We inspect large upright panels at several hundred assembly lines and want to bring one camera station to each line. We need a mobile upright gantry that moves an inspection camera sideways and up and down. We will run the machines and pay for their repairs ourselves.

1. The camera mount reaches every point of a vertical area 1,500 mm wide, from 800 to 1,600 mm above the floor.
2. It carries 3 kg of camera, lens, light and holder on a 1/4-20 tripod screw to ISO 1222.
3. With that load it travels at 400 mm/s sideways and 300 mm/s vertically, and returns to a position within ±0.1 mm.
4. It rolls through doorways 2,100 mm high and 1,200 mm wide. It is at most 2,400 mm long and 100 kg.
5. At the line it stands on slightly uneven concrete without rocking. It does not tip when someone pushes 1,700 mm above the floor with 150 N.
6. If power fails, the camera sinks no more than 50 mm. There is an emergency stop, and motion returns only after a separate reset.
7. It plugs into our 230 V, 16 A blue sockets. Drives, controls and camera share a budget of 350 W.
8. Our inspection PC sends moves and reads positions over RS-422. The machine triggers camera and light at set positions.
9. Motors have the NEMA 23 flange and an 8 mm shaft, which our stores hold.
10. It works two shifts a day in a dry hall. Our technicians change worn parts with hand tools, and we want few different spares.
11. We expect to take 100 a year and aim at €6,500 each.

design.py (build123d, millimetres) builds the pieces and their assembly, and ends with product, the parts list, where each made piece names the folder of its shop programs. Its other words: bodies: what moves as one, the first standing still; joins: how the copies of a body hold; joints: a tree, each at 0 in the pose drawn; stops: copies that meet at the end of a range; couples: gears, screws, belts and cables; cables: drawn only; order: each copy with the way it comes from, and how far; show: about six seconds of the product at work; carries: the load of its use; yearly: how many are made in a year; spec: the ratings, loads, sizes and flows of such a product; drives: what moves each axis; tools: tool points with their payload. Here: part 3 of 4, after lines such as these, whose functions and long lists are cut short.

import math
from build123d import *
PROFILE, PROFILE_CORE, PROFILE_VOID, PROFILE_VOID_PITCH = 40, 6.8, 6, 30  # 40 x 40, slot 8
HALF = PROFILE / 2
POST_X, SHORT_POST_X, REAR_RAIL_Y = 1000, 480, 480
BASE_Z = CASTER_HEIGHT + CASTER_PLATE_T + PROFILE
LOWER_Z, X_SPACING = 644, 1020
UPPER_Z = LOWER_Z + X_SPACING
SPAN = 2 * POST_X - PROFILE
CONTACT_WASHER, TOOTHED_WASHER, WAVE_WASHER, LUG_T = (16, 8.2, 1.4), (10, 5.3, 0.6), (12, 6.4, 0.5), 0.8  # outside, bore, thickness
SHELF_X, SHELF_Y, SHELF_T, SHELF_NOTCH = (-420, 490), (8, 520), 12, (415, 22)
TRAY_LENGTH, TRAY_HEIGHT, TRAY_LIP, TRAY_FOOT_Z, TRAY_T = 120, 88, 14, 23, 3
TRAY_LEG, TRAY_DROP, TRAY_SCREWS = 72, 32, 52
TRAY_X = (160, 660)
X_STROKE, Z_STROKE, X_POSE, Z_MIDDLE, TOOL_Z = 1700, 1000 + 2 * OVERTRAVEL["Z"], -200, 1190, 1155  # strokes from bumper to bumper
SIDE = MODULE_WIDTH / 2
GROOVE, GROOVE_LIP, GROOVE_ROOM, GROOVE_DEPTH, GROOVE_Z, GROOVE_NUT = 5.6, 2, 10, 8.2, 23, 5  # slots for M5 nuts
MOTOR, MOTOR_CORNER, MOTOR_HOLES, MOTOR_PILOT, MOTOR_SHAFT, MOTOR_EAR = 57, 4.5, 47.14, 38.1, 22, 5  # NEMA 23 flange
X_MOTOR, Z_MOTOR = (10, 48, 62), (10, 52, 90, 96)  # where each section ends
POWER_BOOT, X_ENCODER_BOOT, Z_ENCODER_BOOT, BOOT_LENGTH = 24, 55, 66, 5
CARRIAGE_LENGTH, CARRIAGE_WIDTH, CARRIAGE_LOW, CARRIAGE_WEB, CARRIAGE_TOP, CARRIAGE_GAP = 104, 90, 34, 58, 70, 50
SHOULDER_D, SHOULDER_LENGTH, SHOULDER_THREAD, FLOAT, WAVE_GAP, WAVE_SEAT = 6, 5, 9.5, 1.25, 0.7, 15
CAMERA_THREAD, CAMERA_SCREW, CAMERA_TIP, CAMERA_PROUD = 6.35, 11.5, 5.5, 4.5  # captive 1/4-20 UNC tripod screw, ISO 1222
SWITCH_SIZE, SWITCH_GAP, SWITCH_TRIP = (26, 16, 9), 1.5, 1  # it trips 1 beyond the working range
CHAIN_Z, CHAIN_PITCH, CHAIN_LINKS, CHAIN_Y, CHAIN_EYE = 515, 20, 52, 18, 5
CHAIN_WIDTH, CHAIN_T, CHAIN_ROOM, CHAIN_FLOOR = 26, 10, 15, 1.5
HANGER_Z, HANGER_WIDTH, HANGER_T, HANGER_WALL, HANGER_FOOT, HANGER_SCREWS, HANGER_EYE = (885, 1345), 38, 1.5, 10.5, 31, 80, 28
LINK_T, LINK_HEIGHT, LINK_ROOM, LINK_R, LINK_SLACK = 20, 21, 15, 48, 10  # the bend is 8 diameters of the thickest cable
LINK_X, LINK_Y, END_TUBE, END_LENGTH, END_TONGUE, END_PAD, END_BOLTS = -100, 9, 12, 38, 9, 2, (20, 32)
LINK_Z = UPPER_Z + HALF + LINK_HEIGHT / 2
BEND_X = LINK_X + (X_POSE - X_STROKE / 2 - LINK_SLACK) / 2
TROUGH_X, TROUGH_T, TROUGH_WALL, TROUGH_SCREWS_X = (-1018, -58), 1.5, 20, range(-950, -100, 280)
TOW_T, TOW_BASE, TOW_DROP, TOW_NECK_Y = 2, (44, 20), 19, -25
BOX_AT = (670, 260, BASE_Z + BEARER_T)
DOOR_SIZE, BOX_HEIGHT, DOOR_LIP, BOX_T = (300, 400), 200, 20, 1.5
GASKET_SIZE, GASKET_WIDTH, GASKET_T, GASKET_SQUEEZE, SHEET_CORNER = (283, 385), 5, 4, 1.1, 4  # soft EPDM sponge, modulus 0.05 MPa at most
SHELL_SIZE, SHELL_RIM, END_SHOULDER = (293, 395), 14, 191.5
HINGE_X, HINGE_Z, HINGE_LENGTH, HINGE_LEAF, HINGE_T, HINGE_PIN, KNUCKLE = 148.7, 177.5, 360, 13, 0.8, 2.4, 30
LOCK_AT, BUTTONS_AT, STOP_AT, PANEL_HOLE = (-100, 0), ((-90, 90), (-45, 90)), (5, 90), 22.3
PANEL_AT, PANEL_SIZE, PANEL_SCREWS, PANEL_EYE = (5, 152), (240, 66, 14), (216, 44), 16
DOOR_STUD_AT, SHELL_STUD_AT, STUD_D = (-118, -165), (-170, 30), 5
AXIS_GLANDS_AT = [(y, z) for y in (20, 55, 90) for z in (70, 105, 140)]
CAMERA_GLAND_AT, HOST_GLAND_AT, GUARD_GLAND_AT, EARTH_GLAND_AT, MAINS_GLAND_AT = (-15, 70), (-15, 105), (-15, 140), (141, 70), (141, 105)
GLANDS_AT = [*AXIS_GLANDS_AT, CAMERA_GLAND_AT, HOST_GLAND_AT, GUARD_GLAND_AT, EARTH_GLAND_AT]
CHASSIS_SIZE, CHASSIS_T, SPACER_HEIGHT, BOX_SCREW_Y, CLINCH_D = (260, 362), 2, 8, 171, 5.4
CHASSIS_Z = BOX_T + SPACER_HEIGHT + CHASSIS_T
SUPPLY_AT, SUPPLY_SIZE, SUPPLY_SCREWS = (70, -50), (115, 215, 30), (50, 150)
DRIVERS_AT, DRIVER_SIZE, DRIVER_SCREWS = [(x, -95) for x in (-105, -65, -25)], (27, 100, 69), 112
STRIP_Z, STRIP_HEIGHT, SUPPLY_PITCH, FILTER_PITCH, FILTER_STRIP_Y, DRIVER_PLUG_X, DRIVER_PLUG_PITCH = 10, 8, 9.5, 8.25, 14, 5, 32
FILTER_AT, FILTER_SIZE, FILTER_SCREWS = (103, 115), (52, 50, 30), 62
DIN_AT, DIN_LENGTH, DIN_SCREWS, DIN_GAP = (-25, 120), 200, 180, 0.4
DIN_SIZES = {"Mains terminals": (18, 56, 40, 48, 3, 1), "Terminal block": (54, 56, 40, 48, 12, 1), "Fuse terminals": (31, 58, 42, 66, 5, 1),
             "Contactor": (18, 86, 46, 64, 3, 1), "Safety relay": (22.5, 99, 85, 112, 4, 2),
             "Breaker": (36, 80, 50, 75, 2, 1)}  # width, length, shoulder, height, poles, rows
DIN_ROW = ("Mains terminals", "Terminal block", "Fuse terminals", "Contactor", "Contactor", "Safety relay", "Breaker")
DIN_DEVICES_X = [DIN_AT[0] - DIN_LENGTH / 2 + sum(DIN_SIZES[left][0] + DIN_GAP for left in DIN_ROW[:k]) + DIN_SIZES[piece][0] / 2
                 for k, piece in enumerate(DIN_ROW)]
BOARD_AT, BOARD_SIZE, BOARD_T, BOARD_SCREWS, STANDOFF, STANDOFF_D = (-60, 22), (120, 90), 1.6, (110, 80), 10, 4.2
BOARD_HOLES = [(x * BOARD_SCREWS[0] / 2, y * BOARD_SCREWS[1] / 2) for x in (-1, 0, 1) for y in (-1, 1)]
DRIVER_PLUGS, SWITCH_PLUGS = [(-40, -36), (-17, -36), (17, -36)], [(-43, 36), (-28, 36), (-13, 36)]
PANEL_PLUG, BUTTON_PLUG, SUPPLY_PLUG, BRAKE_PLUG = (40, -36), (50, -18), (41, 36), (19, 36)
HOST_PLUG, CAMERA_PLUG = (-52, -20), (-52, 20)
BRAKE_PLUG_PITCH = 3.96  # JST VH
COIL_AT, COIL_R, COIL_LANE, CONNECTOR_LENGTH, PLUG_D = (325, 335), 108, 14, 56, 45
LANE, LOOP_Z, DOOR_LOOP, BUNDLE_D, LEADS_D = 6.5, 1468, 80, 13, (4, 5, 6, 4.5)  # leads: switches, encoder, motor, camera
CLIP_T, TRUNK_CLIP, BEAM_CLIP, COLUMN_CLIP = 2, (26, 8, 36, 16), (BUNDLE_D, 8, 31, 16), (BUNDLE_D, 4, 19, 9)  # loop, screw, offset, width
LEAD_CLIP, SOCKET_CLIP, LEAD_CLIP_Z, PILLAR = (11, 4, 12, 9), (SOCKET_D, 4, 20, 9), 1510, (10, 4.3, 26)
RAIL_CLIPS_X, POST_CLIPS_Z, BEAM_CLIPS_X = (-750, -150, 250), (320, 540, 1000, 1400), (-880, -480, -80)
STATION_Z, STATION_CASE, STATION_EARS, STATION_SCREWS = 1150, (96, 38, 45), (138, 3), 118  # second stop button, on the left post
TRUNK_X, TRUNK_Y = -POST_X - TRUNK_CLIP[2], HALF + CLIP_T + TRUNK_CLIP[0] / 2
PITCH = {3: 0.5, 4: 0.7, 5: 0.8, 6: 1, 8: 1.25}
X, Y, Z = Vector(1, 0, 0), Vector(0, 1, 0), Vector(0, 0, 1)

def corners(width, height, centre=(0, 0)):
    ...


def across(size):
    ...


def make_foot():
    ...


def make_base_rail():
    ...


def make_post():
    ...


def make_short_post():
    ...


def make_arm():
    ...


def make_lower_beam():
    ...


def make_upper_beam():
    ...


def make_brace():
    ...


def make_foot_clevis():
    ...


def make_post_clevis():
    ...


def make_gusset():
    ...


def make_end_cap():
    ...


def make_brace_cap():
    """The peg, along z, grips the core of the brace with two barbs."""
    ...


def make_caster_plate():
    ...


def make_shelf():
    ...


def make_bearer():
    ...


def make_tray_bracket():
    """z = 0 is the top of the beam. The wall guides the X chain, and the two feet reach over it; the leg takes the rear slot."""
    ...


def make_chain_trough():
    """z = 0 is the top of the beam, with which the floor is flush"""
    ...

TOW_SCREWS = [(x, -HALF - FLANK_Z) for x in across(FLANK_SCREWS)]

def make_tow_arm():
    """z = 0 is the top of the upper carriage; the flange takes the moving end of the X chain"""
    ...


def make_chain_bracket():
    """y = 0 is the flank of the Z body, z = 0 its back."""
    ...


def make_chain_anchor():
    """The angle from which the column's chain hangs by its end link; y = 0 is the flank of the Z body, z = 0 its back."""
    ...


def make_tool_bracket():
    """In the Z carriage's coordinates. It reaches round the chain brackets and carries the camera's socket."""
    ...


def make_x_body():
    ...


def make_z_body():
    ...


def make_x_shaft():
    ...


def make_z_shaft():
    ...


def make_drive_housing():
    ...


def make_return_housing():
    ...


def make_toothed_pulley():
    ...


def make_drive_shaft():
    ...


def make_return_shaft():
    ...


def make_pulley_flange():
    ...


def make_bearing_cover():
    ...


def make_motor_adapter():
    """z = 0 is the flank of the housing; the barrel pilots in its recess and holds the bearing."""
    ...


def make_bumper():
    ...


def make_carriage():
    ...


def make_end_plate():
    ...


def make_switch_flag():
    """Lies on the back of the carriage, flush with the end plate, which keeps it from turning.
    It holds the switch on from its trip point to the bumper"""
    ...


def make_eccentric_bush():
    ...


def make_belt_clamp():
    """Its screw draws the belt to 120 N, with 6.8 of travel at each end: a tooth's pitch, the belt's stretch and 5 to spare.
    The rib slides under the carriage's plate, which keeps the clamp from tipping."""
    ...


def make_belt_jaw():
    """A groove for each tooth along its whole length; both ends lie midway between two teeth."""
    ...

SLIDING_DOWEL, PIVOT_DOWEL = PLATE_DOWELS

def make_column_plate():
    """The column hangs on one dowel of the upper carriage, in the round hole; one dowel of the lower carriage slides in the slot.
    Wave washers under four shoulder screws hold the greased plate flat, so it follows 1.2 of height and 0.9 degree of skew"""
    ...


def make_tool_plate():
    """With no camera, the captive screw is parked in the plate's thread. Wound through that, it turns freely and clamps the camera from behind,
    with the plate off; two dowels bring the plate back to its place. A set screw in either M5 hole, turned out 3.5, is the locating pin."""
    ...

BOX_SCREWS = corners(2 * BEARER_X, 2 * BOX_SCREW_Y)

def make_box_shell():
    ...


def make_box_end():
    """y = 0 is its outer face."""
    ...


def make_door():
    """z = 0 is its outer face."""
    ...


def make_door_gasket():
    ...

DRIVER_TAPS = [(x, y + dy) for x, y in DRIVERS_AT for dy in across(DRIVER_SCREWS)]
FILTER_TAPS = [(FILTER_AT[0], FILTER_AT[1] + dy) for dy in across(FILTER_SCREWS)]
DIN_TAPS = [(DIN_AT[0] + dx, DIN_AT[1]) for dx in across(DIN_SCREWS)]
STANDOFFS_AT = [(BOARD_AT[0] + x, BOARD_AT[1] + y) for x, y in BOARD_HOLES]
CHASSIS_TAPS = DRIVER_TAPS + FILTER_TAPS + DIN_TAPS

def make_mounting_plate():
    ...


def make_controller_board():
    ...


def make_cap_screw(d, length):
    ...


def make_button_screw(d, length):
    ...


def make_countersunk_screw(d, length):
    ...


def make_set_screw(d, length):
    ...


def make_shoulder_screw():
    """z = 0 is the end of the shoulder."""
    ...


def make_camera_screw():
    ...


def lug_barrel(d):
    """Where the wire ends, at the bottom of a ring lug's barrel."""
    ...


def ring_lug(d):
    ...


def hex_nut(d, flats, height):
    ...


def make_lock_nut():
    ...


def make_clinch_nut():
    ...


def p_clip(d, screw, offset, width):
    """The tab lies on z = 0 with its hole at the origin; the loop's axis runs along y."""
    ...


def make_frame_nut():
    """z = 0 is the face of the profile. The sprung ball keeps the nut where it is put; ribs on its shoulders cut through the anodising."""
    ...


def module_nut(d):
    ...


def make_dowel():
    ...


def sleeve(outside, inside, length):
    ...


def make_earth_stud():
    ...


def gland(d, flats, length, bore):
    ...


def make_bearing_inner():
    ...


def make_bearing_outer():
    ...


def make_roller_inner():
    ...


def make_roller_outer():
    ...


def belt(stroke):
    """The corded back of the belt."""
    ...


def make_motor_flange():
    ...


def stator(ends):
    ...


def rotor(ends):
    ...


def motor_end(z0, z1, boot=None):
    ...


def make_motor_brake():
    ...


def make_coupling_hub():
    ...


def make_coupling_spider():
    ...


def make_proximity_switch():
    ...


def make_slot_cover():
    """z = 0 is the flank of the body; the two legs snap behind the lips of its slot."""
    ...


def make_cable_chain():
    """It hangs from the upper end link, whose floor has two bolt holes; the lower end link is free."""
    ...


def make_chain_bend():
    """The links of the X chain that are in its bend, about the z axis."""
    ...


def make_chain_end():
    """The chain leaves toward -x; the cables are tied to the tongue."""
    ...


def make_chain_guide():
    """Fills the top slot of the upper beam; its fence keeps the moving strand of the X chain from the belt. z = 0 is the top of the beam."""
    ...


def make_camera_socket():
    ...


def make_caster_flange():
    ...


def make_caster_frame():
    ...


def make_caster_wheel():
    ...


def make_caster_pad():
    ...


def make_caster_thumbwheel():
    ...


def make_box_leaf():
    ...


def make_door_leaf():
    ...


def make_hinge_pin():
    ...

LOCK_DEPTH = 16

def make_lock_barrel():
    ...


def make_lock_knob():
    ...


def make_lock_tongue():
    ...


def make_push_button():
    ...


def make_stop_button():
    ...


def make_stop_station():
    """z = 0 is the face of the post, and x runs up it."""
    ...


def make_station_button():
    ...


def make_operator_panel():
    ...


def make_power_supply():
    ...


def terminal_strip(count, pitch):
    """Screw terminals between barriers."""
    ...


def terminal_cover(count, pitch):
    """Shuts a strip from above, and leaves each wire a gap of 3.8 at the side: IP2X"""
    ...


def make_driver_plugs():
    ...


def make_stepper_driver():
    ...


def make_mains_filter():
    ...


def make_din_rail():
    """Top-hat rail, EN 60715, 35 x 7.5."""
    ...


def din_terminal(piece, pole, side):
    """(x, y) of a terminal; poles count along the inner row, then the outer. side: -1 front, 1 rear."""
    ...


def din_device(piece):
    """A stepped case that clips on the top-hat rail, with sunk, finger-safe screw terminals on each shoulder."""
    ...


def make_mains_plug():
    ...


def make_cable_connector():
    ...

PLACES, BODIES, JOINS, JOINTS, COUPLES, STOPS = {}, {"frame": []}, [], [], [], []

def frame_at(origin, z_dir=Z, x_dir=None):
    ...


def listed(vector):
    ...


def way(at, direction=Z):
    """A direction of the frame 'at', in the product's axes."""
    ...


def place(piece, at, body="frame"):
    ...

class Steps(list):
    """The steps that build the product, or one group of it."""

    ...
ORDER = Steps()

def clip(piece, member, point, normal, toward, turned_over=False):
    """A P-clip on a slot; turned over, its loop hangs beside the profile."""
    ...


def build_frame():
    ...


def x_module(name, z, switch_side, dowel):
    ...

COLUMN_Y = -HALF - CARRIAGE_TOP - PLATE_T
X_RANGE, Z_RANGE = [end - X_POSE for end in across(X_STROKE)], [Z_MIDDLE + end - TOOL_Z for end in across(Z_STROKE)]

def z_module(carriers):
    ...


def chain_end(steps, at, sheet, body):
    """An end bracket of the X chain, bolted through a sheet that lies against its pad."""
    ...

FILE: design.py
def x_chain(beam):
    """The fixed strand lies in the trough, the moving one slides on the beam, and the bend between them travels at half the column's speed."""
    top, aside = Pos(0, 0, UPPER_Z + HALF), Steps()
    beam.steps.put(place("Chain guide", top), X, SPAN + 3 * PROFILE)
    aside.put(place("Chain trough", top))
    chain_end(aside, Pos(LINK_X, LINK_Y + 2 * LINK_R, LINK_Z) * Rot(180, 0, 0), TROUGH_T, "frame")
    ORDER.group("chain trough", aside, Y, 40)
    ORDER.screw("Button", 8, 12, [beam.nut(Vector(x, HALF, UPPER_Z), Y, TROUGH_T) for x in TROUGH_SCREWS_X])
    for x in TRAY_X:
        ORDER.put(place("Tray bracket", top * Pos(x, 0, 0)), Y)
        ORDER.screw("Button", 8, 12, [beam.nut(Vector(x + s, HALF, UPPER_Z), Y, TRAY_T) for s in across(TRAY_SCREWS)])
    for x in BEAM_CLIPS_X:
        clip("Beam clip", beam, (x, 0, UPPER_Z - HALF), -Z, Y, True)
    arm, aside = Pos(X_POSE, 0, UPPER_Z + CARRIAGE_WIDTH / 2), Steps()
    aside.put(place("Tow arm", arm, "column"))
    chain_end(aside, Pos(X_POSE + LINK_X, LINK_Y, LINK_Z), TOW_T, "column")
    ORDER.group("tow arm", aside, Z, 40)
    ORDER.screw("Button", 4, 8, [arm * Pos(*p, TOW_T) for p in TOW_SCREWS], "column")
    centre = (BEND_X, LINK_Y + LINK_R, LINK_Z)
    ORDER.fit("X chain bend", [Pos(centre)], "X chain")
    JOINTS.append({"name": "X chain", "type": "slide", "on": "frame", "moves": "X chain", "at": list(centre), "axis": [1, 0, 0],
                   "range": [end / 2 for end in X_RANGE], "lifts_off": True})
    COUPLES.append({"follows": "X chain", "drive": "X", "ratio": 0.5, "cable": True})


STUD_STACK = (("Toothed washer M5", TOOTHED_WASHER[2]), ("Nut M5", 4.7), ("Ring lug M5", LUG_T), ("Toothed washer M5", TOOTHED_WASHER[2]), ("Nut M5", 4.7))
LUGS = {}


def earth_stud(steps, sheet, at, body):
    """The stud's patch of sheet is masked; the lug points along x, between two nuts."""
    JOINS.append([steps.put(place("Earth stud", at, body), -way(at), 25), sheet, "press"])
    z = BOX_T
    for piece, height in STUD_STACK:
        steps.fit(piece, [at * Pos(0, 0, z)], body, 20)
        z += height
    LUGS[body] = (PLACES["Ring lug M5"][-1] * Pos(lug_barrel(5))).position - Vector(BOX_AT)

def door_swing():
    """The angle, well past upright, at which the door's free edge leans on the rear brace."""
    radius = 2 * BOX_T
    reach, rise = HINGE_X + DOOR_SIZE[0] / 2 - radius, BOX_HEIGHT - HINGE_Z - radius
    room = POST_X - HALF - BOX_AT[0] - HINGE_X - radius
    return round(90 + math.degrees(math.asin(room / math.hypot(reach, rise)) - math.atan2(rise, reach)), 1)


DOOR_SWING = door_swing()


def build_door(box):
    top, steps = box * Pos(0, 0, BOX_HEIGHT), Steps()
    under = lambda p: top * frame_at((*p, -BOX_T), -Z)
    door = steps.put(place("Door", top, "door"))
    JOINS.append([steps.put(place("Door leaf", box * Pos(HINGE_X, 0, HINGE_Z), "door"), -Z), door, "weld"])  # spot welds, before painting
    earth_stud(steps, door, top * frame_at((*DOOR_STUD_AT, 0), -Z, X), "door")
    JOINS.append([steps.put(place("Door gasket", top * Pos(0, 0, GASKET_SQUEEZE / 2 - BOX_T - GASKET_T), "door"), -Z), door, "glue"])
    steps.fit("Push button", [top * Pos(*p, 0) for p in BUTTONS_AT], "door", 55)
    steps.fit("Stop button", [top * Pos(*STOP_AT, 0)], "door", 55)
    lock = top * Pos(*LOCK_AT, 0)
    steps.put([place("Lock barrel", lock, "door"), place("Lock knob", lock, "lock")], Z)
    steps.fit("Panel nut", [under(p) for p in (LOCK_AT, STOP_AT, *BUTTONS_AT)], "door", 55)
    steps.put(place("Lock tongue", lock * Rot(0, 0, 90), "lock"), -Z, 20)
    steps.screw("Button", 5, 8, [lock * frame_at((0, 0, -LOCK_DEPTH - 3.1), -Z)], "lock")
    steps.fit("Operator panel", [top * Pos(*PANEL_AT, 0)], "door", 20)
    steps.screw("Button", 4, 8, [under(p) for p in corners(*PANEL_SCREWS, PANEL_AT)], "door")
    JOINTS.append({"name": "door", "type": "hinge", "on": "frame", "moves": "door", "at": listed((box * Pos(HINGE_X, 0, HINGE_Z)).position),
                   "axis": [0, 1, 0], "range": [0, DOOR_SWING], "holds_by": "hand"})
    JOINTS.append({"name": "lock", "type": "hinge", "on": "door", "moves": "lock", "at": listed(lock.position), "axis": [0, 0, 1], "range": [-90, 0]})
    STOPS.append({"joint": "door", "at": DOOR_SWING, "between": [door, "Brace-4"]})
    return steps


def build_chassis(box):
    top, steps = box * Pos(0, 0, CHASSIS_Z), Steps()
    plate = steps.put(place("Mounting plate", top))
    for p in STANDOFFS_AT:
        JOINS.append([steps.put(place("Standoff", top * Pos(*p, -CHASSIS_T)), -Z, 15), plate, "press"])
    for nut in steps.fit("Clinch nut", [top * frame_at((*p, -CHASSIS_T), -Z) for p in CHASSIS_TAPS], travel=5):
        JOINS.append([nut, plate, "press"])
    supply = top * Pos(*SUPPLY_AT, 0)
    strip = supply * Pos(0, SUPPLY_SIZE[1] / 2 - 8, STRIP_Z)
    steps.put([place("Power supply", supply), place("Supply terminals", strip), place("Supply terminal cover", strip)], Z)
    steps.screw("Button", 4, 6, [top * frame_at((*p, -CHASSIS_T), -Z) for p in corners(*SUPPLY_SCREWS, SUPPLY_AT)])
    for at in (top * Pos(*p, 0) for p in DRIVERS_AT):
        steps.put([place("Stepper driver", at), place("Driver plugs", at * Pos(DRIVER_PLUG_X, 0, DRIVER_SIZE[2]))], Z)
    case = top * Pos(*FILTER_AT, 0)
    strip = case * Pos(0, FILTER_STRIP_Y, FILTER_SIZE[2])
    steps.put([place("Mains filter", case), place("Filter terminals", strip), place("Filter terminal cover", strip)], Z)
    rail, = steps.fit("DIN rail", [top * Pos(*DIN_AT, 0)])
    steps.screw("Button", 4, 8, [top * Pos(*p, grip) for taps, grip in ((DRIVER_TAPS, 3), (FILTER_TAPS, 1.5), (DIN_TAPS, 1)) for p in taps])
    for piece, x in zip(DIN_ROW, DIN_DEVICES_X):
        JOINS.append([*steps.fit(piece, [top * Pos(x, DIN_AT[1], 0)], travel=20), rail, "snap"])
    board = top * Pos(*BOARD_AT, STANDOFF - CHASSIS_T)
    steps.fit("Controller board", [board])
    steps.screw("Button", 3, 6, [board * Pos(*p, BOARD_T) for p in BOARD_HOLES])
    return steps


def build_box():
    box, steps, wall = Pos(BOX_AT), Steps(), SHELL_SIZE[0] / 2
    shell = steps.put(place("Box shell", box))
    for side in (-1, 1):
        end = steps.put(place("Box end", box * Location((0, side * SHELL_SIZE[1] / 2, 0), 90 + 90 * side)), Y * side)
        JOINS.append([end, shell, "weld"])  # TIG corner seams, ground flush
    hinge = box * Pos(HINGE_X, 0, HINGE_Z)
    JOINS.append([steps.put(place("Box leaf", hinge), X), shell, "weld"])  # spot welds, before painting
    earth_stud(steps, shell, box * frame_at((wall, *SHELL_STUD_AT), -X, Z), "frame")
    for size, places in (("M12", GLANDS_AT), ("M16", [MAINS_GLAND_AT])):
        steps.fit(f"Gland {size}", [box * frame_at((-wall, *p), -X) for p in places], travel=15)
        steps.fit(f"Gland nut {size}", [box * frame_at((BOX_T - wall, *p), X) for p in places], travel=15)
    ORDER.group("box", steps, Z, 60)
    ORDER.fit("Spacer", [box * Pos(*p, BOX_T) for p in BOX_SCREWS], travel=200)
    ORDER.group("chassis", build_chassis(box), Z, 220)
    ORDER.screw("Cap", 6, 20, [box * Pos(*p, CHASSIS_Z) for p in BOX_SCREWS])
    ORDER.append({"group": "door", "steps": build_door(box)})
    ORDER.append({"put": ["@door"], "turn": {"at": listed(hinge.position), "axis": [0, 1, 0], "angle": 90}, "from": [1, 0, 0], "travel": 20})
    ORDER.put(place("Hinge pin", hinge), Y, HINGE_LENGTH + 10)


UPPER_BEAM = build_frame()
X_LOWER, X_UPPER = x_module("X lower", LOWER_Z, -1, SLIDING_DOWEL), x_module("X upper", UPPER_Z, 1, PIVOT_DOWEL)
Z_MODULE = z_module([X_LOWER, X_UPPER])
x_chain(UPPER_BEAM)
build_box()

# ================================================================ cables
CABLES = []


def run(body, points, radius=20):
    """Way points along straight runs with rounded corners."""
    points = [Vector(p) for p in points]
    legs = [b - a for a, b in zip(points, points[1:])]
    through = [(points[0], legs[0])]
    for k, (before, after) in enumerate(zip(legs, legs[1:])):
        room = min(radius, before.length * (0.45 if k else 0.9), after.length * (0.45 if k < len(legs) - 2 else 0.9))
        through += [(points[k + 1] - before.normalized() * room, before), (points[k + 1] + after.normalized() * room, after)]
    return [[body, listed(p), listed(d.normalized())] for p, d in [*through, (points[-1], legs[-1])]]


def cable(d, *runs, finish="black rubber"):
    CABLES.append({"d": d, "finish": finish, "through": [point for part in runs for point in part]})


def boxed(*points):
    return [Vector(p) + Vector(BOX_AT) for p in points]


def on_coil(radius, angle, z):
    """A place on the coil of spare cable, its z axis along the cable."""
    a = math.radians(angle)
    return frame_at((COIL_AT[0] + radius * math.cos(a), COIL_AT[1] + radius * math.sin(a), z), (-math.sin(a), math.cos(a), 0))


def coil(radius, turns, top, bottom, connector=None):
    """Winds down from the rear of the coil; 'connector' is the angle at which an in-line connector sits."""
    through = []
    for angle in range(90, 91 + round(360 * turns), 45):
        at = on_coil(radius, angle, top + (bottom - top) * (angle - 90) / (360 * turns))
        through += [["frame", listed((at * Pos(0, 0, s)).position), listed(way(at))] for s in (across(CONNECTOR_LENGTH) if angle == connector else (0,))]
        if angle == connector:
            ORDER.put(place("Cable connector", at), Z, 120)
    return through


# A terminal is a list of points: where the wire ends, and any that it passes before it rises.
def on_board(plug, dx=0, dy=0):
    return [(BOARD_AT[0] + plug[0] + dx, BOARD_AT[1] + plug[1] + dy, CHASSIS_Z - CHASSIS_T + STANDOFF + BOARD_T)]


def on_driver(k, plug, dy=0):
    """plug: -1 power, 0 encoder, 1 signals."""
    return [(DRIVERS_AT[k][0] + DRIVER_PLUG_X, DRIVERS_AT[k][1] + DRIVER_PLUG_PITCH * plug + dy, CHASSIS_Z + DRIVER_SIZE[2] + 10)]


def on_strip(x, y, z):
    """The wire leaves sideways, under the strip's cover."""
    return [(x, y + dy, CHASSIS_Z + z + STRIP_HEIGHT) for dy in (0, 17)]


def on_supply(terminal):
    """Terminals 4, 3, 2: L, N, earth; 1 to -1: 0 V; -2 to -4: 24 V."""
    return on_strip(SUPPLY_AT[0] + SUPPLY_PITCH * terminal, SUPPLY_AT[1] + SUPPLY_SIZE[1] / 2 - 8, STRIP_Z)


def on_filter(terminal):
    """Terminals 0 to 2: earth, N and L of the line; 3 to 5: of the load."""
    return on_strip(FILTER_AT[0] + (terminal - 2.5) * FILTER_PITCH, FILTER_AT[1] + FILTER_STRIP_Y, FILTER_SIZE[2])


INLET, TERMINALS, FUSES, K1, K2, RELAY, BREAKER = range(len(DIN_ROW))
FRONT, REAR = -1, 1
MAIN_POLE, MIRROR_POLE, COIL_POLE = range(3)
RELAY_TERMINALS = {name: (pole, side) for side, names in ((FRONT, "S11 S21 S33 13 S12 S22 S34 14"), (REAR, "A1 38 48 A2 - 37 - 47"))
                   for pole, name in enumerate(names.split())}


def on_device(k, pole, side):
    """Terminal block: ways 0 to 3 earth, 4 to 7 0 V, 8 to 11 the stop loop. Fuses, fed from the rear: 0 to 2 drivers, 3 board, 4 stop circuit."""
    x, y = din_terminal(DIN_ROW[k], pole, side)
    return [(DIN_DEVICES_X[k] + x, DIN_AT[1] + y, CHASSIS_Z + DIN_SIZES[DIN_ROW[k]][2] - 3)]


def on_relay(name):
    return on_device(RELAY, *RELAY_TERMINALS[name])


def arch(start, end, z, radius=12):
    return run("frame", boxed(*start, (*start[-1][:2], z), (*end[-1][:2], z), *reversed(end)), radius)


def through_gland(start, gland):
    """From a terminal to the outside of the box."""
    (x, y0, _), (y, z), wall = start[-1], gland, -SHELL_SIZE[0] / 2
    return run("frame", boxed(*start, (x, y0, z), *[(x, y, z)] * (abs(y0 - y) > 10), (wall - 30, y, z)))


SWITCHES, ENCODER, POWER, CAMERA = range(len(LEADS_D))


def chain_bend(shift=Vector()):
    """Way points through the bend of the X chain."""
    centre = Vector(BEND_X, LINK_Y + LINK_R, LINK_Z) + shift
    return [["X chain", listed(centre + out * LINK_R), listed(Z.cross(out))] for out in (Y.rotate(Axis.Z, a) for a in range(0, 181, 45))]


def column_lead(kind, x, y, end):
    """From the left post along the back of the upper beam, through the X chain and over the carriage to the column."""
    shift = Vector(((-1, -1, 1), (1, -1, -1), (1, 1, 1), (-1, 1, -1))[kind]) * (BUNDLE_D - LEADS_D[kind]) / math.sqrt(8)
    bundled = lambda *points: [Vector(p) + shift for p in points]
    behind, low, turn = BEAM_CLIP[2], UPPER_Z - HALF + BUNDLE_D / 2, TROUGH_X[1] + LINK_R
    fixed = [(x, y, low + shift.Z), *bundled((x + 80, behind, low), (turn, behind, low), (turn, LINK_Y + 2 * LINK_R, LINK_Z), (LINK_X, LINK_Y + 2 * LINK_R, LINK_Z))]
    left, _, top = (Z_MODULE.clip_at * Pos(COLUMN_CLIP[2], 0, CLIP_T + BUNDLE_D / 2)).position
    beside, under = COLUMN_Y - GROOVE_Z + 4, UPPER_Z - CARRIAGE_WIDTH / 2 - 20
    entry = bundled((X_POSE + LINK_X, LINK_Y, LINK_Z), (left, LINK_Y, LINK_Z), (left, LINK_Y - LINK_R, top + 3), (left, COLUMN_Y + 20, top), (left, beside, top))
    if kind == SWITCHES:
        return fixed, chain_bend(shift) + run("column", [*entry, end - Z * SWITCH_SIZE[0]])
    held = (Z_MODULE.lead_clip_at * Pos(LEAD_CLIP[2], 0, CLIP_T + LEAD_CLIP[0] / 2)).position
    held += Vector(((-2.4, 1.8), (-0.6, -2.5), (2.6, 1.9))[kind - 1])
    entry += [*bundled((left, beside, under), (left, held.Y, under - 15)), held + Z * 30]
    if kind == CAMERA:
        # The lead hangs behind the column in a loop of 7.5 diameters' radius, which rises half as far as the tool; 890 is free between clip and socket
        socket = Z_MODULE.socket_at.position
        bottom = socket.Z + Z_RANGE[0] / 2
        return fixed, chain_bend(shift) + run("column", [*entry, (held.X, held.Y, bottom)]) + [["tool", listed(socket), [0, 0, 1]]]
    hang = X_POSE - (118 if kind == ENCODER else 100)  # between the camera's lead and, at the end of the stroke, the left arm
    loop = [(held.X, held.Y, LOOP_Z), (hang, held.Y, LOOP_Z), (hang, end.Y, LOOP_Z), (hang, end.Y, UPPER_Z), end - Z * 40, end]
    return fixed, chain_bend(shift) + run("column", [*entry, *loop], 22)


def module_tail(k, kind, lane):
    """From the left post to a module's switches, encoder or motor: its corners on the frame, and its way points beyond."""
    module, x, y = MODULES[k], TRUNK_X + lane.X, TRUNK_Y + lane.Y
    boot = POWER_BOOT if kind == POWER else Z_ENCODER_BOOT if k == 2 else X_ENCODER_BOOT
    end = (module.motor_at * Pos(MOTOR / 2 + BOOT_LENGTH, 0, boot) if kind else module.switches[0] * Pos(-SWITCH_SIZE[0] / 2, 0, SWITCH_SIZE[2] / 2)).position
    over = UPPER_Z + HALF + 7
    if k == 0:
        bends = [(HALF + 10 - POST_X, y), (end.X, end.Y + 20)] if kind else [(end.X - 22, y), (end.X - 22, end.Y)]
        return [(x, y, end.Z), *((*p, end.Z) for p in bends), end], []
    if k == 1 and kind:
        rise, z = (10 * kind - POST_X, -12), over + 3 + 7 * kind
        return [(x, y, z), (x, rise[1], z), (*rise, z), (*rise, end.Z), (end.X, rise[1], end.Z), end], []
    if k == 1:
        return [(x, y, over), (x, -16, over), (end.X - 22, -16, over), (end.X - 10, end.Y, end.Z), end], []
    return column_lead(kind, x, y, end)


def along_trunk(lane, radius, low):
    """From the coil along the base rail to the foot of the left post."""
    drop, under, rail = SHELF_X[1] + 19, BASE_Z - PROFILE + TRUNK_CLIP[0] / 2, TRUNK_CLIP[2]
    trunk = [Vector(p) + lane for p in ((drop, COIL_AT[1] - radius, under), (drop, rail, under), (110 - POST_X, rail, under), (50 - POST_X, 70, 74),
                                        (TRUNK_X, 70, 74), (TRUNK_X, 70, 150), (TRUNK_X, TRUNK_Y, 240))]
    return [(COIL_AT[0] + 40, COIL_AT[1] - radius, low), (trunk[0].X, trunk[0].Y, low), *trunk]


def trunk_cable(k, kind, start, gland, lane, radius, low, connector):
    """From the box through the coil, along the base rail and up the left post."""
    spare = coil(radius, 1.5, low + 4.5 * COIL_LANE, low, connector)
    fixed, moving = module_tail(k, kind, lane)
    cable(LEADS_D[kind], through_gland(start, gland), spare, run("frame", [*along_trunk(lane, radius, low), *fixed], 26), moving)


COIL_FLOOR = BASE_Z + SHELF_T + 5


def module_cables(k):
    for kind in (SWITCHES, ENCODER, POWER):
        trunk_cable(k, kind, on_driver(k, 1 - kind) if kind else on_board(SWITCH_PLUGS[k]), AXIS_GLANDS_AT[3 * k + kind],
                    Vector(k - 1, kind - 1, (k + kind) % 3 - 1) * LANE, COIL_R + COIL_LANE * (k - 1), COIL_FLOOR + COIL_LANE * kind,
                    (None, (315, 180, 225)[k], (225, 270, 315)[k])[kind])
    module, (length, _, height) = MODULES[k], SWITCH_SIZE
    ends = [(at * Pos(length / 2, 0, height / 2)).position for at in module.switches[:1]]
    if k < 2:
        sunk = [(at * Pos(s * 40, 0, -4)).position for at, s in zip(module.switches, (1, -1))]
        cable(3, run("frame", [*ends, *sunk, (module.switches[1] * Pos(-length / 2, 0, height / 2)).position], 10))
    else:
        x, y = X_POSE - SIDE - CHAIN_Y + CHAIN_ROOM / 2 - 2, COLUMN_Y - HANGER_WALL + CHAIN_T / 2
        last = (module.switches[1] * Pos(length / 2, 0, height / 2)).position
        top, bottom = CHAIN_Z + CHAIN_LINKS * CHAIN_PITCH, CHAIN_Z - 6
        cable(3, run("column", [*ends, (last.X, last.Y, top + 50), (x, y, top + 15), (x, y, bottom), (last.X, last.Y, bottom), last], 10))


def outside_leads():
    """The camera's lead goes to the tool; those for the host and for a guard end in plugs on the coil.
    The second stop button's lead runs from the guard's plug up the left post."""
    radius = COIL_R + 2 * COIL_LANE
    trunk_cable(2, CAMERA, on_board(CAMERA_PLUG), CAMERA_GLAND_AT, Vector(LANE / 2, -10, LANE / 2), radius, COIL_FLOOR, 180)
    for start, gland, z, end in ((on_board(HOST_PLUG), HOST_GLAND_AT, 60, 135), (on_device(TERMINALS, 9, REAR), GUARD_GLAND_AT, 14, 270)):
        cable(4.5, through_gland(start, gland), coil(radius + COIL_LANE, (end - 90) / 360, COIL_FLOOR + z, COIL_FLOOR + z - 4, end)[:-1])
    lane, (x, y, z) = Vector(10, -LANE / 2, 10), (-POST_X - 12, HALF + 30, STATION_Z - STATION_CASE[0] / 2)
    plug = (COIL_AT[0] + CONNECTOR_LENGTH / 2, COIL_AT[1] - radius - COIL_LANE, COIL_FLOOR + 10)
    climb = [(TRUNK_X + lane.X, TRUNK_Y + lane.Y, z - 70), (x, y, z - 30), (x, y, z)]
    cable(4.5, run("frame", [plug, *along_trunk(lane, radius + COIL_LANE, plug[2]), *climb], 18))
    fixed, *_, moving = chain_bend()
    cable(LINK_T, [["frame", [LINK_X, LINK_Y + 2 * LINK_R, LINK_Z], [-1, 0, 0]], fixed], finish="black plastic")
    cable(LINK_T, [moving, ["column", [X_POSE + LINK_X, LINK_Y, LINK_Z], [1, 0, 0]]], finish="black plastic")


def door_cable(d, start, end, lane, finish="black rubber"):
    """Crosses to the door beside the hinge, in a loop that pays out as it opens. 'end' is on the door."""
    (x0, y0, _), y, hang = start[-1], end[-1][1] + lane, min(end[-1][2] - 16, BOX_HEIGHT - 32)
    bight, aisle = y - math.copysign(DOOR_LOOP, y), min(y0, 62)
    low = [(x0, y0, 118), *[(x0, aisle, 118)] * (aisle < y0), (60, aisle, 118), (95, y, 118), (95, bight, 118)]
    cable(d, run("frame", boxed(*start, *low, (95, bight, hang), (95, (y + bight) / 2, hang)), 12),
          run("door", boxed((95, (3 * y + bight) / 4, hang), (95, y, hang), (max(end[-1][0] + 30, 40), y, hang), (*end[-1][:2], hang), *reversed(end)), 12),
          finish=finish)


LIVE, NEUTRAL, EARTH, PLUS, MINUS, SIGNAL = "#6b3d1e plastic", "#2456b0 plastic", "#5aa02c plastic", "red plastic", "black plastic", "white plastic"
HEAVY, LIGHT, FINE = 3.6, 2.5, 2  # wires of 2.5, 1 and 0.5 mm2


def mains_wiring():
    wall, (y, z) = -SHELL_SIZE[0] / 2, MAINS_GLAND_AT
    plug = frame_at((COIL_AT[0] - 50, COIL_AT[1], BASE_Z + SHELF_T + PLUG_D / 2), X, Y)
    JOINS.append([ORDER.put(place("Mains plug", plug), Z, 120), "Shelf-1", "rests"])
    (inlet,), floor = on_device(INLET, 1, REAR), BASE_Z + SHELF_T
    cable(8, run("frame", boxed(inlet, (inlet[0], y, z), (wall - 40, y, z)), 28), coil(COIL_R - 30, 3.25, floor + 112, floor + 58),
          [["frame", listed(plug.position), [1, 0, 0]]])
    shell_lug = [tuple(LUGS["frame"]), (LUGS["frame"].X, LUGS["frame"].Y, 100), (100, LUGS["frame"].Y, 120)]
    for start, end, height, colour in (
            (on_device(INLET, 0, FRONT), on_device(BREAKER, 0, REAR), 146, LIVE), (on_device(INLET, 1, FRONT), on_device(BREAKER, 1, REAR), 142, NEUTRAL),
            (on_device(BREAKER, 0, FRONT), on_filter(2), 112, LIVE), (on_device(BREAKER, 1, FRONT), on_filter(1), 104, NEUTRAL),
            (on_filter(5), on_supply(4), 76, LIVE), (on_filter(4), on_supply(3), 70, NEUTRAL),
            (on_device(INLET, 2, FRONT), on_device(TERMINALS, 0, REAR), 72, EARTH), (on_device(TERMINALS, 1, REAR), on_filter(0), 134, EARTH),
            (on_filter(3), on_supply(2), 64, EARTH), (on_device(TERMINALS, 2, FRONT), shell_lug, 138, EARTH)):
        cable(LIGHT, arch(start, end, height), finish=colour)
    door_cable(LIGHT, on_device(TERMINALS, 1, FRONT), [tuple(LUGS["door"]), tuple(LUGS["door"] + X * 22)], 0, EARTH)
    lug, outside = (PLACES["Ring lug M8"][0] * Pos(lug_barrel(8))).position, BOX_AT[0] + wall - 44
    cable(3, through_gland(on_device(TERMINALS, 2, REAR), EARTH_GLAND_AT),
          run("frame", [(outside, BOX_AT[1] + EARTH_GLAND_AT[0], 190), (outside, BOX_AT[1] + EARTH_GLAND_AT[0], 165), (lug.X, lug.Y - 40, 165), lug - Y * 24, lug], 12),
          finish=EARTH)


def drive_wiring():
    inlet = lambda dx: [(x, y + dy, z + 4) for x, y, z in on_board(SUPPLY_PLUG, dx) for dy in (4, 14)]
    for d, start, end, height, colour in (
            (HEAVY, on_supply(-2), on_device(K1, MAIN_POLE, FRONT), 104, PLUS), (HEAVY, on_device(K1, MAIN_POLE, REAR), on_device(K2, MAIN_POLE, FRONT), 92, PLUS),
            (HEAVY, on_device(K2, MAIN_POLE, REAR), on_device(FUSES, 1, REAR), 88, PLUS), (HEAVY, on_supply(-3), on_device(FUSES, 3, REAR), 130, PLUS),
            (HEAVY, on_supply(1), on_device(TERMINALS, 4, FRONT), 110, MINUS),
            (FINE, on_device(FUSES, 3, FRONT), inlet(2.5), 70, PLUS), (FINE, on_device(TERMINALS, 7, FRONT), inlet(-2.5), 64, MINUS)):
        cable(d, arch(start, end, height), finish=colour)
    for k in range(3):
        for start, dy, colour in ((on_device(FUSES, k, FRONT), 10, PLUS), (on_device(TERMINALS, *((5, FRONT), (6, FRONT), (4, REAR))[k]), 6, MINUS)):
            cable(LIGHT, arch(start, on_driver(k, -1, dy), 120 + 4 * k), finish=colour)
        cable(4, arch(on_board(DRIVER_PLUGS[k]), on_driver(k, 1), CHASSIS_Z + DRIVER_SIZE[2] + 34), finish="grey plastic")
        cable(LIGHT, arch(on_device(TERMINALS, *((0, FRONT), (3, FRONT), (3, REAR))[k]), on_driver(k, -1, -10), 134), finish=EARTH)
    cable(3, arch(on_board(BRAKE_PLUG, BRAKE_PLUG_PITCH), on_driver(2, 0, 8), 114), finish="grey plastic")
    door_cable(4, on_board(PANEL_PLUG), [(*PANEL_AT, BOX_HEIGHT - 10)], 0, "grey plastic")


def stop_wiring():
    for start, end, height, colour in (
            (on_device(FUSES, 4, FRONT), on_relay("A1"), 128, PLUS), (on_relay("A1"), on_relay("47"), 112, PLUS), (on_device(FUSES, 4, FRONT), on_relay("37"), 132, PLUS),
            (on_relay("A2"), on_device(TERMINALS, 5, REAR), 136, MINUS),
            (on_relay("38"), on_device(K1, COIL_POLE, REAR), 108, PLUS), (on_relay("48"), on_device(K2, COIL_POLE, REAR), 114, PLUS),
            (on_device(K1, COIL_POLE, FRONT), on_device(TERMINALS, 6, REAR), 96, MINUS), (on_device(K2, COIL_POLE, FRONT), on_device(TERMINALS, 7, REAR), 100, MINUS),
            (on_device(K1, MIRROR_POLE, REAR), on_device(K2, MIRROR_POLE, REAR), 80, SIGNAL), (on_device(K2, MIRROR_POLE, FRONT), on_relay("S34"), 106, SIGNAL),
            (on_device(TERMINALS, 10, FRONT), on_relay("S12"), 108, SIGNAL), (on_device(TERMINALS, 11, FRONT), on_relay("S22"), 112, SIGNAL),
            (on_board(BRAKE_PLUG, -1.5 * BRAKE_PLUG_PITCH), on_relay("13"), 114, PLUS), (on_relay("14"), on_board(BRAKE_PLUG, -0.5 * BRAKE_PLUG_PITCH), 110, PLUS)):
        cable(FINE, arch(start, end, height, 8), finish=colour)
    stop = [(*p, BOX_HEIGHT - 48) for p in corners(9, 9, STOP_AT)]
    reset, start = ([(x, y + dy, BOX_HEIGHT - 42) for dy in across(8)] for x, y in BUTTONS_AT)
    for terminal, contact, lane in (
            (on_relay("S11"), stop[0], 0), (on_device(TERMINALS, 8, FRONT), stop[1], 4), (on_relay("S21"), stop[2], -4), (on_device(TERMINALS, 9, FRONT), stop[3], 0),
            (on_relay("S33"), reset[0], -40), (on_device(K1, MIRROR_POLE, FRONT), reset[1], -40),
            (on_board(BUTTON_PLUG, 0, -1.25), start[0], -25), (on_board(BUTTON_PLUG, 0, 1.25), start[1], -25)):
        door_cable(FINE, terminal, [contact], lane, SIGNAL)


MODULES = (X_LOWER, X_UPPER, Z_MODULE)
mains_wiring()
drive_wiring()
stop_wiring()
for index in range(len(MODULES)):
    module_cables(index)
outside_leads()

SCREW_KINDS = {"Cap": ("ISO4762", make_cap_screw), "Button": ("ISO7380", make_button_screw), "Countersunk": ("ISO10642", make_countersunk_screw),
               "Set": ("ISO4026", make_set_screw)}


def copies(piece, shape):
    return [at * shape for at in PLACES[piece]]


if __name__ == "__main__":
    assembly = Compound(children=[
        *copies("Foot", make_foot()),  # Foot
        *copies("Base rail", make_base_rail()),  # Base rail
        *copies("Caster plate", make_caster_plate()),  # Caster plate
        *copies("Gusset", make_gusset()),  # Gusset
        *copies("Post", make_post()),  # Post
        *copies("Short post", make_short_post()),  # Short post
        *copies("Lower beam", make_lower_beam()),  # Lower beam
        *copies("Upper beam", make_upper_beam()),  # Upper beam
        *copies("Foot clevis", make_foot_clevis()),  # Foot clevis
        *copies("Post clevis", make_post_clevis()),  # Post clevis
        *copies("Brace", make_brace()),  # Brace
        *copies("Brace cap", make_brace_cap()),  # Brace cap
        *copies("Arm", make_arm()),  # Arm
        *copies("Arm cap", make_end_cap()),  # Arm cap
        *copies("Beam cap", make_end_cap()),  # Beam cap
        *copies("Tray bracket", make_tray_bracket()),  # Tray bracket
        *copies("Shelf", make_shelf()),  # Shelf
        *copies("Bearer", make_bearer()),  # Bearer
        *copies("X body", make_x_body()),  # X body
        *copies("X shaft", make_x_shaft()),  # X shaft
        *copies("Carriage", make_carriage()),  # Carriage
        *copies("Eccentric bush", make_eccentric_bush()),  # Eccentric bush
        *copies("Switch flag", make_switch_flag()),  # Switch flag
        *copies("Belt jaw", make_belt_jaw()),  # Belt jaw
        *copies("Drive housing", make_drive_housing()),  # Drive housing
        *copies("Bumper", make_bumper()),  # Bumper
        *copies("Drive shaft", make_drive_shaft()),  # Drive shaft
        *copies("Toothed pulley", make_toothed_pulley()),  # Toothed pulley
        *copies("Pulley flange", make_pulley_flange()),  # Pulley flange
        *copies("Bearing cover", make_bearing_cover()),  # Bearing cover
        *copies("Return cover", make_bearing_cover()),  # Return cover
        *copies("Return housing", make_return_housing()),  # Return housing
        *copies("Return shaft", make_return_shaft()),  # Return shaft
        *copies("Belt clamp", make_belt_clamp()),  # Belt clamp
        *copies("End plate", make_end_plate()),  # End plate
        *copies("Motor adapter", make_motor_adapter()),  # Motor adapter
        *copies("Z body", make_z_body()),  # Z body
        *copies("Z shaft", make_z_shaft()),  # Z shaft
        *copies("Column plate", make_column_plate()),  # Column plate
        *copies("Tool plate", make_tool_plate()),  # Tool plate
        *copies("Chain bracket", make_chain_bracket()),  # Chain bracket
        *copies("Chain anchor", make_chain_anchor()),  # Chain anchor
        *copies("Tool bracket", make_tool_bracket()),  # Tool bracket
        *copies("Chain trough", make_chain_trough()),  # Chain trough
        *copies("Tow arm", make_tow_arm()),  # Tow arm
        *copies("Box shell", make_box_shell()),  # Box shell
        *copies("Box end", make_box_end()),  # Box end
        *copies("Mounting plate", make_mounting_plate()),  # Mounting plate
        *copies("Controller board", make_controller_board()),  # Controller board
        *copies("Door", make_door()),  # Door
        *copies("Door gasket", make_door_gasket()),  # Door gasket
        *copies("Slot nut M8", make_frame_nut()),  # Slot nut M8
        *copies("Contact washer M8", sleeve(*CONTACT_WASHER)),  # Contact washer M8
        *copies("Ring lug M8", ring_lug(8)),  # Ring lug M8
        *copies("Caster frame", make_caster_frame()),  # Caster frame
        *copies("Caster wheel", make_caster_wheel()),  # Caster wheel
        *copies("Caster pad", make_caster_pad()),  # Caster pad
        *copies("Caster thumbwheel", make_caster_thumbwheel()),  # Caster thumbwheel
        *copies("Caster flange", make_caster_flange()),  # Caster flange
        *copies("Lock nut M6", make_lock_nut()),  # Lock nut M6
        *copies("Trunk clip", p_clip(*TRUNK_CLIP)),  # Trunk clip
        *copies("Beam clip", p_clip(*BEAM_CLIP)),  # Beam clip
        *copies("Dowel 4x12", make_dowel()),  # Dowel 4x12
        *copies("Roller inner ring", make_roller_inner()),  # Roller inner ring
        *copies("Roller outer ring", make_roller_outer()),  # Roller outer ring
        *copies("Bearing inner ring", make_bearing_inner()),  # Bearing inner ring
        *copies("Bearing outer ring", make_bearing_outer()),  # Bearing outer ring
        *copies("X belt", belt(X_STROKE)),  # X belt
        *copies("Coupling hub", make_coupling_hub()),  # Coupling hub
        *copies("Coupling spider", make_coupling_spider()),  # Coupling spider
        *copies("X motor stator", stator(X_MOTOR)),  # X motor stator
        *copies("X motor flange", make_motor_flange()),  # X motor flange
        *copies("X motor encoder", motor_end(*X_MOTOR[-2:], X_ENCODER_BOOT)),  # X motor encoder
        *copies("X motor rotor", rotor(X_MOTOR)),  # X motor rotor
        *copies("Module nut M3", module_nut(3)),  # Module nut M3
        *copies("Module nut M4", module_nut(4)),  # Module nut M4

        *copies("Proximity switch", make_proximity_switch()),  # Proximity switch
        *copies("Slot cover", make_slot_cover()),  # Slot cover
        *copies("Module nut M5", module_nut(5)),  # Module nut M5
        *copies("Z belt", belt(Z_STROKE)),  # Z belt
        *copies("Z motor stator", stator(Z_MOTOR)),  # Z motor stator
        *copies("Z motor flange", make_motor_flange()),  # Z motor flange
        *copies("Z motor encoder", motor_end(*Z_MOTOR[-2:])),  # Z motor encoder
        *copies("Z motor brake", make_motor_brake()),  # Z motor brake
        *copies("Z motor rotor", rotor(Z_MOTOR)),  # Z motor rotor
        *copies("Column clip", p_clip(*COLUMN_CLIP)),  # Column clip
        *copies("Cable chain", make_cable_chain()),  # Cable chain
        *copies("Wave washer M6", sleeve(*WAVE_WASHER)),  # Wave washer M6
        *copies("Shoulder screw", make_shoulder_screw()),  # Shoulder screw
        *copies("Camera screw", make_camera_screw()),  # Camera screw
        *copies("Clip pillar", sleeve(*PILLAR)),  # Clip pillar
        *copies("Lead clip", p_clip(*LEAD_CLIP)),  # Lead clip
        *copies("Socket clip", p_clip(*SOCKET_CLIP)),  # Socket clip
        *copies("Camera socket", make_camera_socket()),  # Camera socket
        *copies("X chain end", make_chain_end()),  # X chain end
        *copies("Chain guide", make_chain_guide()),  # Chain guide
        *copies("X chain bend", make_chain_bend()),  # X chain bend
        *copies("Nut M3", hex_nut(3, 5.5, 2.4)),  # Nut M3
        *copies("Box leaf", make_box_leaf()),  # Box leaf
        *copies("Earth stud", make_earth_stud()),  # Earth stud
        *copies("Nut M5", hex_nut(5, 8, 4.7)),  # Nut M5
        *copies("Toothed washer M5", sleeve(*TOOTHED_WASHER)),  # Toothed washer M5
        *copies("Ring lug M5", ring_lug(5)),  # Ring lug M5
        *copies("Gland M12", gland(12, 15, 22, 7)),  # Gland M12
        *copies("Gland nut M12", hex_nut(12, 17, 5)),  # Gland nut M12
        *copies("Gland M16", gland(16, 19, 25, 10)),  # Gland M16
        *copies("Gland nut M16", hex_nut(16, 22, 5)),  # Gland nut M16
        *copies("Spacer", sleeve(12, 6.4, SPACER_HEIGHT)),  # Spacer
        *copies("Standoff", sleeve(STANDOFF_D, 3, STANDOFF)),  # Standoff
        *copies("Clinch nut", make_clinch_nut()),  # Clinch nut
        *copies("Power supply", make_power_supply()),  # Power supply
        *copies("Supply terminals", terminal_strip(9, SUPPLY_PITCH)),  # Supply terminals
        *copies("Supply terminal cover", terminal_cover(9, SUPPLY_PITCH)),  # Supply terminal cover
        *copies("Stepper driver", make_stepper_driver()),  # Stepper driver
        *copies("Driver plugs", make_driver_plugs()),  # Driver plugs
        *copies("Mains filter", make_mains_filter()),  # Mains filter
        *copies("Filter terminals", terminal_strip(6, FILTER_PITCH)),  # Filter terminals
        *copies("Filter terminal cover", terminal_cover(6, FILTER_PITCH)),  # Filter terminal cover
        *copies("DIN rail", make_din_rail()),  # DIN rail
        *copies("Breaker", din_device("Breaker")),  # Breaker
        *copies("Contactor", din_device("Contactor")),  # Contactor
        *copies("Safety relay", din_device("Safety relay")),  # Safety relay
        *copies("Fuse terminals", din_device("Fuse terminals")),  # Fuse terminals
        *copies("Terminal block", din_device("Terminal block")),  # Terminal block
        *copies("Mains terminals", din_device("Mains terminals")),  # Mains terminals
        *copies("Door leaf", make_door_leaf()),  # Door leaf
        *copies("Push button", make_push_button()),  # Push button
        *copies("Stop button", make_stop_button()),  # Stop button
        *copies("Stop station", make_stop_station()),  # Stop station
        *copies("Station button", make_station_button()),  # Station button
        *copies("Lock barrel", make_lock_barrel()),  # Lock barrel
        *copies("Lock knob", make_lock_knob()),  # Lock knob
        *copies("Panel nut", hex_nut(22, 27, 4)),  # Panel nut
        *copies("Lock tongue", make_lock_tongue()),  # Lock tongue
        *copies("Operator panel", make_operator_panel()),  # Operator panel
        *copies("Hinge pin", make_hinge_pin()),  # Hinge pin
        *copies("Mains plug", make_mains_plug()),  # Mains plug
        *copies("Cable connector", make_cable_connector()),  # Cable connector
        *copies("Button screw M3x6", make_button_screw(3, 6)),  # Button screw M3x6
        *copies("Button screw M3x8", make_button_screw(3, 8)),  # Button screw M3x8
        *copies("Button screw M3x10", make_button_screw(3, 10)),  # Button screw M3x10
        *copies("Button screw M4x6", make_button_screw(4, 6)),  # Button screw M4x6
        *copies("Button screw M4x8", make_button_screw(4, 8)),  # Button screw M4x8
        *copies("Button screw M4x10", make_button_screw(4, 10)),  # Button screw M4x10
        *copies("Button screw M5x8", make_button_screw(5, 8)),  # Button screw M5x8
        *copies("Button screw M6x55", make_button_screw(6, 55)),  # Button screw M6x55
        *copies("Button screw M8x12", make_button_screw(8, 12)),  # Button screw M8x12
        *copies("Button screw M8x20", make_button_screw(8, 20)),  # Button screw M8x20
        *copies("Cap screw M3x10", make_cap_screw(3, 10)),  # Cap screw M3x10
        *copies("Cap screw M3x16", make_cap_screw(3, 16)),  # Cap screw M3x16
        *copies("Cap screw M3x30", make_cap_screw(3, 30)),  # Cap screw M3x30
        *copies("Cap screw M4x12", make_cap_screw(4, 12)),  # Cap screw M4x12
        *copies("Cap screw M4x35", make_cap_screw(4, 35)),  # Cap screw M4x35
        *copies("Cap screw M4x40", make_cap_screw(4, 40)),  # Cap screw M4x40
        *copies("Cap screw M5x12", make_cap_screw(5, 12)),  # Cap screw M5x12
        *copies("Cap screw M5x16", make_cap_screw(5, 16)),  # Cap screw M5x16
        *copies("Cap screw M5x20", make_cap_screw(5, 20)),  # Cap screw M5x20
        *copies("Cap screw M5x35", make_cap_screw(5, 35)),  # Cap screw M5x35
        *copies("Cap screw M5x45", make_cap_screw(5, 45)),  # Cap screw M5x45
        *copies("Cap screw M6x20", make_cap_screw(6, 20)),  # Cap screw M6x20
        *copies("Cap screw M8x12", make_cap_screw(8, 12)),  # Cap screw M8x12
        *copies("Cap screw M8x16", make_cap_screw(8, 16)),  # Cap screw M8x16
        *copies("Countersunk screw M3x10", make_countersunk_screw(3, 10)),  # Countersunk screw M3x10
        *copies("Countersunk screw M6x25", make_countersunk_screw(6, 25)),  # Countersunk screw M6x25
        *copies("Countersunk screw M8x20", make_countersunk_screw(8, 20)),  # Countersunk screw M8x20
        *copies("Countersunk screw M8x22", make_countersunk_screw(8, 22)),  # Countersunk screw M8x22
        *copies("Set screw M5x10", make_set_screw(5, 10)),  # Set screw M5x10
    ])


# ================================================================ product
def made(piece, material, finish, folder=None, **more):
    return {piece: {"folder": folder or piece.lower().replace(" ", "_"), "material": material, "finish": finish, **more}}


def bought(piece, name, finish, material, grams=None, threads=(), **more):
    entry = {"bought": name, "finish": finish, "material": material, **more}
    return {piece: {**entry, **({"grams": grams} if grams else {}), **({"threads": list(threads)} if threads else {})}}


def thread(d, start, end, pitch=None, male=False):
    return {"male": male, "d": d, "pitch": pitch or PITCH[d], "from": list(start), "to": list(end)}


def screw_entry(piece):
    kind, _, size = piece.split()
    return {"bought": f"{SCREW_KINDS[kind][0]} {size}", "finish": "blackened steel" if size == "M8x16" or kind == "Set" else "zinc steel"}


EXTRUDED, MACHINED = "aluminium 6063-T6", "aluminium 6061-T6"
ANODISED, BLACK, BOX_PAINT = "black anodised", "#1b1b1d paint", "#c3c8cb paint"
STEEL, PLASTIC = "mild steel S235", "PA6"
CASTER = "levelling caster GD-60, 280 kg"
BELT = "toothed belt T5 x 20, polyurethane with steel cords"
X_STEPPER = "closed-loop stepper motor NEMA 23, 24 V 4 A 1.3 Nm, 1000-line encoder"
Z_STEPPER = "closed-loop stepper motor NEMA 23 with 24 V 2 Nm power-off brake, 24 V 4 A 1.3 Nm, 1000-line encoder"
COUPLING, ROLLER = "clamping jaw coupling D25 L30, 8 x 8", "U-groove track roller bearing LFR50/5-6, 5 x 17 x 8"
SUPPLY, FILTER = "enclosed power supply 230 V to 24 V 350 W, fused, with terminal cover", "mains filter 250 V 6 A, with terminal cover"
DRIVER = "closed-loop stepper driver 24 V, 7 A peak a phase, 4 A from the supply"
HINGE, LOCK = "piano hinge 30 x 0.8, 360 long, with a loose pin", "key-locked quarter-turn wing lock with a 90 degree stop"
STATION = "enclosed latching emergency stop for 40 mm profile, 2 NC, 24 V 3 A"
PANEL_THREAD = [thread(22, (0, 0, 0), (0, 0, -14), 1, True)]

PIECES = {
    **{k: v for piece in ("Foot", "Base rail", "Post", "Short post", "Arm", "Lower beam", "Upper beam", "Brace", "Bearer")
       for k, v in made(piece, EXTRUDED, "aluminium").items()},
    **made("X body", EXTRUDED, "aluminium", set=True),
    **made("Z body", EXTRUDED, "aluminium", set=True),
    **{k: v for piece in ("Caster plate", "Drive housing", "Return housing", "Motor adapter", "Carriage", "Belt clamp", "Column plate", "Tool plate")
       for k, v in made(piece, MACHINED, ANODISED).items()},
    **made("Gusset", "aluminium A380", BLACK),
    **made("Foot clevis", "stainless steel 304", "stainless steel"),
    **made("Post clevis", "stainless steel 304", "stainless steel"),
    **made("Arm cap", "ABS", "black plastic", "end_cap"),
    **made("Beam cap", "ABS", "#9a9b9c plastic", "end_cap"),
    **made("Brace cap", "TPU", "black plastic"),
    **made("Shelf", "plywood", "#2a2a2c paint"),
    **made("Tray bracket", "steel DC01", "zinc steel"),
    **made("Chain bracket", "steel DC01", "zinc steel"),
    **made("Chain anchor", "steel DC01", "zinc steel"),
    **made("Tool bracket", "steel DC01", "zinc steel"),
    **made("Tow arm", "steel DC01", "zinc steel"),
    **made("Chain trough", "galvanised steel DX51D", "zinc steel"),
    **made("X shaft", "hardened shaft steel", "chrome"),
    **made("Z shaft", "hardened shaft steel", "chrome"),
    **made("Drive shaft", "steel C45", "blackened steel"),
    **made("Return shaft", "steel C45", "blackened steel"),
    **made("Toothed pulley", MACHINED, "aluminium"),
    **made("Pulley flange", MACHINED, "aluminium"),
    **made("Bearing cover", MACHINED, "aluminium"),
    **made("Return cover", MACHINED, ANODISED, "bearing_cover"),
    **made("Bumper", "TPU", "#b3202c plastic"),
    **made("End plate", "steel C45", "blackened steel"),
    **made("Switch flag", "steel DC01", "blackened steel"),
    **made("Eccentric bush", "free-cutting steel 11SMnPb30", "blackened steel"),
    **made("Belt jaw", "steel C45", "blackened steel"),
    **made("Box shell", "steel DC01", BOX_PAINT),
    **made("Box end", "steel DC01", BOX_PAINT),
    **made("Door", "steel DC01", BOX_PAINT),
    **made("Door gasket", "foam", "black rubber"),
    **made("Mounting plate", "galvanised steel DX51D", "zinc steel"),
    **made("Controller board", "FR4", "green plastic"),
    **{piece: screw_entry(piece) for piece in PLACES if " screw M" in piece},
    "Lock nut M6": {"bought": "ISO7040 M6"},
    "Nut M3": {"bought": "ISO4032 M3"},
    "Nut M5": {"bought": "ISO4032 M5"},
    "Wave washer M6": {"bought": "DIN137 M6"},
    "Dowel 4x12": {"bought": "ISO2338 4x12"},
    "Clinch nut": {"bought": "CLINCH M4"},
    "Earth stud": {"bought": "STUD M5x16"},
    "Standoff": {"bought": f"STANDOFF M3x{STANDOFF}"},
    "Gland M12": {"bought": "GLAND M12", "finish": "black plastic"},
    "Gland M16": {"bought": "GLAND M16", "finish": "black plastic"},
    "Bearing inner ring": {"bought": "BEARING 6902"},
    "Bearing outer ring": {"bought": "BEARING 6902"},
    **bought("Slot nut M8", "T-slot nut with spring ball and earthing ribs, slot 8, M8", "zinc steel", STEEL, 11, [thread(8, (0, 0, -0.8), (0, 0, -10.5))]),
    **{k: v for d in (3, 4, 5) for k, v in bought(f"Module nut M{d}", f"T-slot nut with spring ball, slot 5, M{d}", "zinc steel", STEEL, 3.8,
                                                  [thread(d, (0, 0, -GROOVE_LIP), (0, 0, -GROOVE_LIP - GROOVE_NUT))]).items()},
    **bought("Contact washer M8", "toothed contact washer NF E 25-511 Z, M8", "blackened steel", "spring steel", 1.6),
    **bought("Toothed washer M5", "toothed lock washer DIN 6798 A, M5", "zinc steel", "spring steel", 0.3),
    **bought("Ring lug M5", "tinned ring terminal, M5", "zinc steel", "copper", 1),
    **bought("Ring lug M8", "tinned ring terminal, M8", "zinc steel", "copper", 1.4),
    **bought("Shoulder screw", "socket shoulder screw 6 x 5, M5", "zinc steel", STEEL, 5, [thread(5, (0, 0, 0), (0, 0, -SHOULDER_THREAD), male=True)]),
    **bought("Camera screw", "captive tripod screw 1/4-20 UNC with a socket head", "stainless steel", "stainless steel 304", 5,
             [thread(CAMERA_THREAD, (0, 0, CAMERA_TIP - CAMERA_SCREW), (0, 0, -CAMERA_SCREW), 1.27, True)]),
    **bought("Clip pillar", "spacer sleeve 10 x 4.3 x 26", "aluminium", MACHINED, 4.5),
    **bought("Gland nut M12", "gland lock nut M12x1.5", "black plastic", PLASTIC, 1, [thread(12, (0, 0, 0), (0, 0, 5), 1.5)]),
    **bought("Gland nut M16", "gland lock nut M16x1.5", "black plastic", PLASTIC, 1.5, [thread(16, (0, 0, 0), (0, 0, 5), 1.5)]),
    **bought("Panel nut", "panel nut M22x1", "zinc steel", STEEL, 6, [thread(22, (0, 0, 0), (0, 0, 4), 1)]),
    **bought("Spacer", "spacer sleeve 12 x 6.4 x 8", "zinc steel", STEEL, 5),
    **bought("Caster flange", CASTER, "blackened steel", STEEL, 230),
    **bought("Caster frame", CASTER, "#d9d8d2 paint", "aluminium A380", 250),
    **bought("Caster wheel", CASTER, "black plastic", PLASTIC, 50),
    **bought("Caster pad", CASTER, "black rubber", "rubber NBR", 110),
    **bought("Caster thumbwheel", CASTER, "#9c1f2b plastic", "ABS", 15),
    **bought("Roller inner ring", ROLLER, "steel", "bearing steel 100Cr6", 3),
    **bought("Roller outer ring", ROLLER, "steel", "bearing steel 100Cr6", 7),
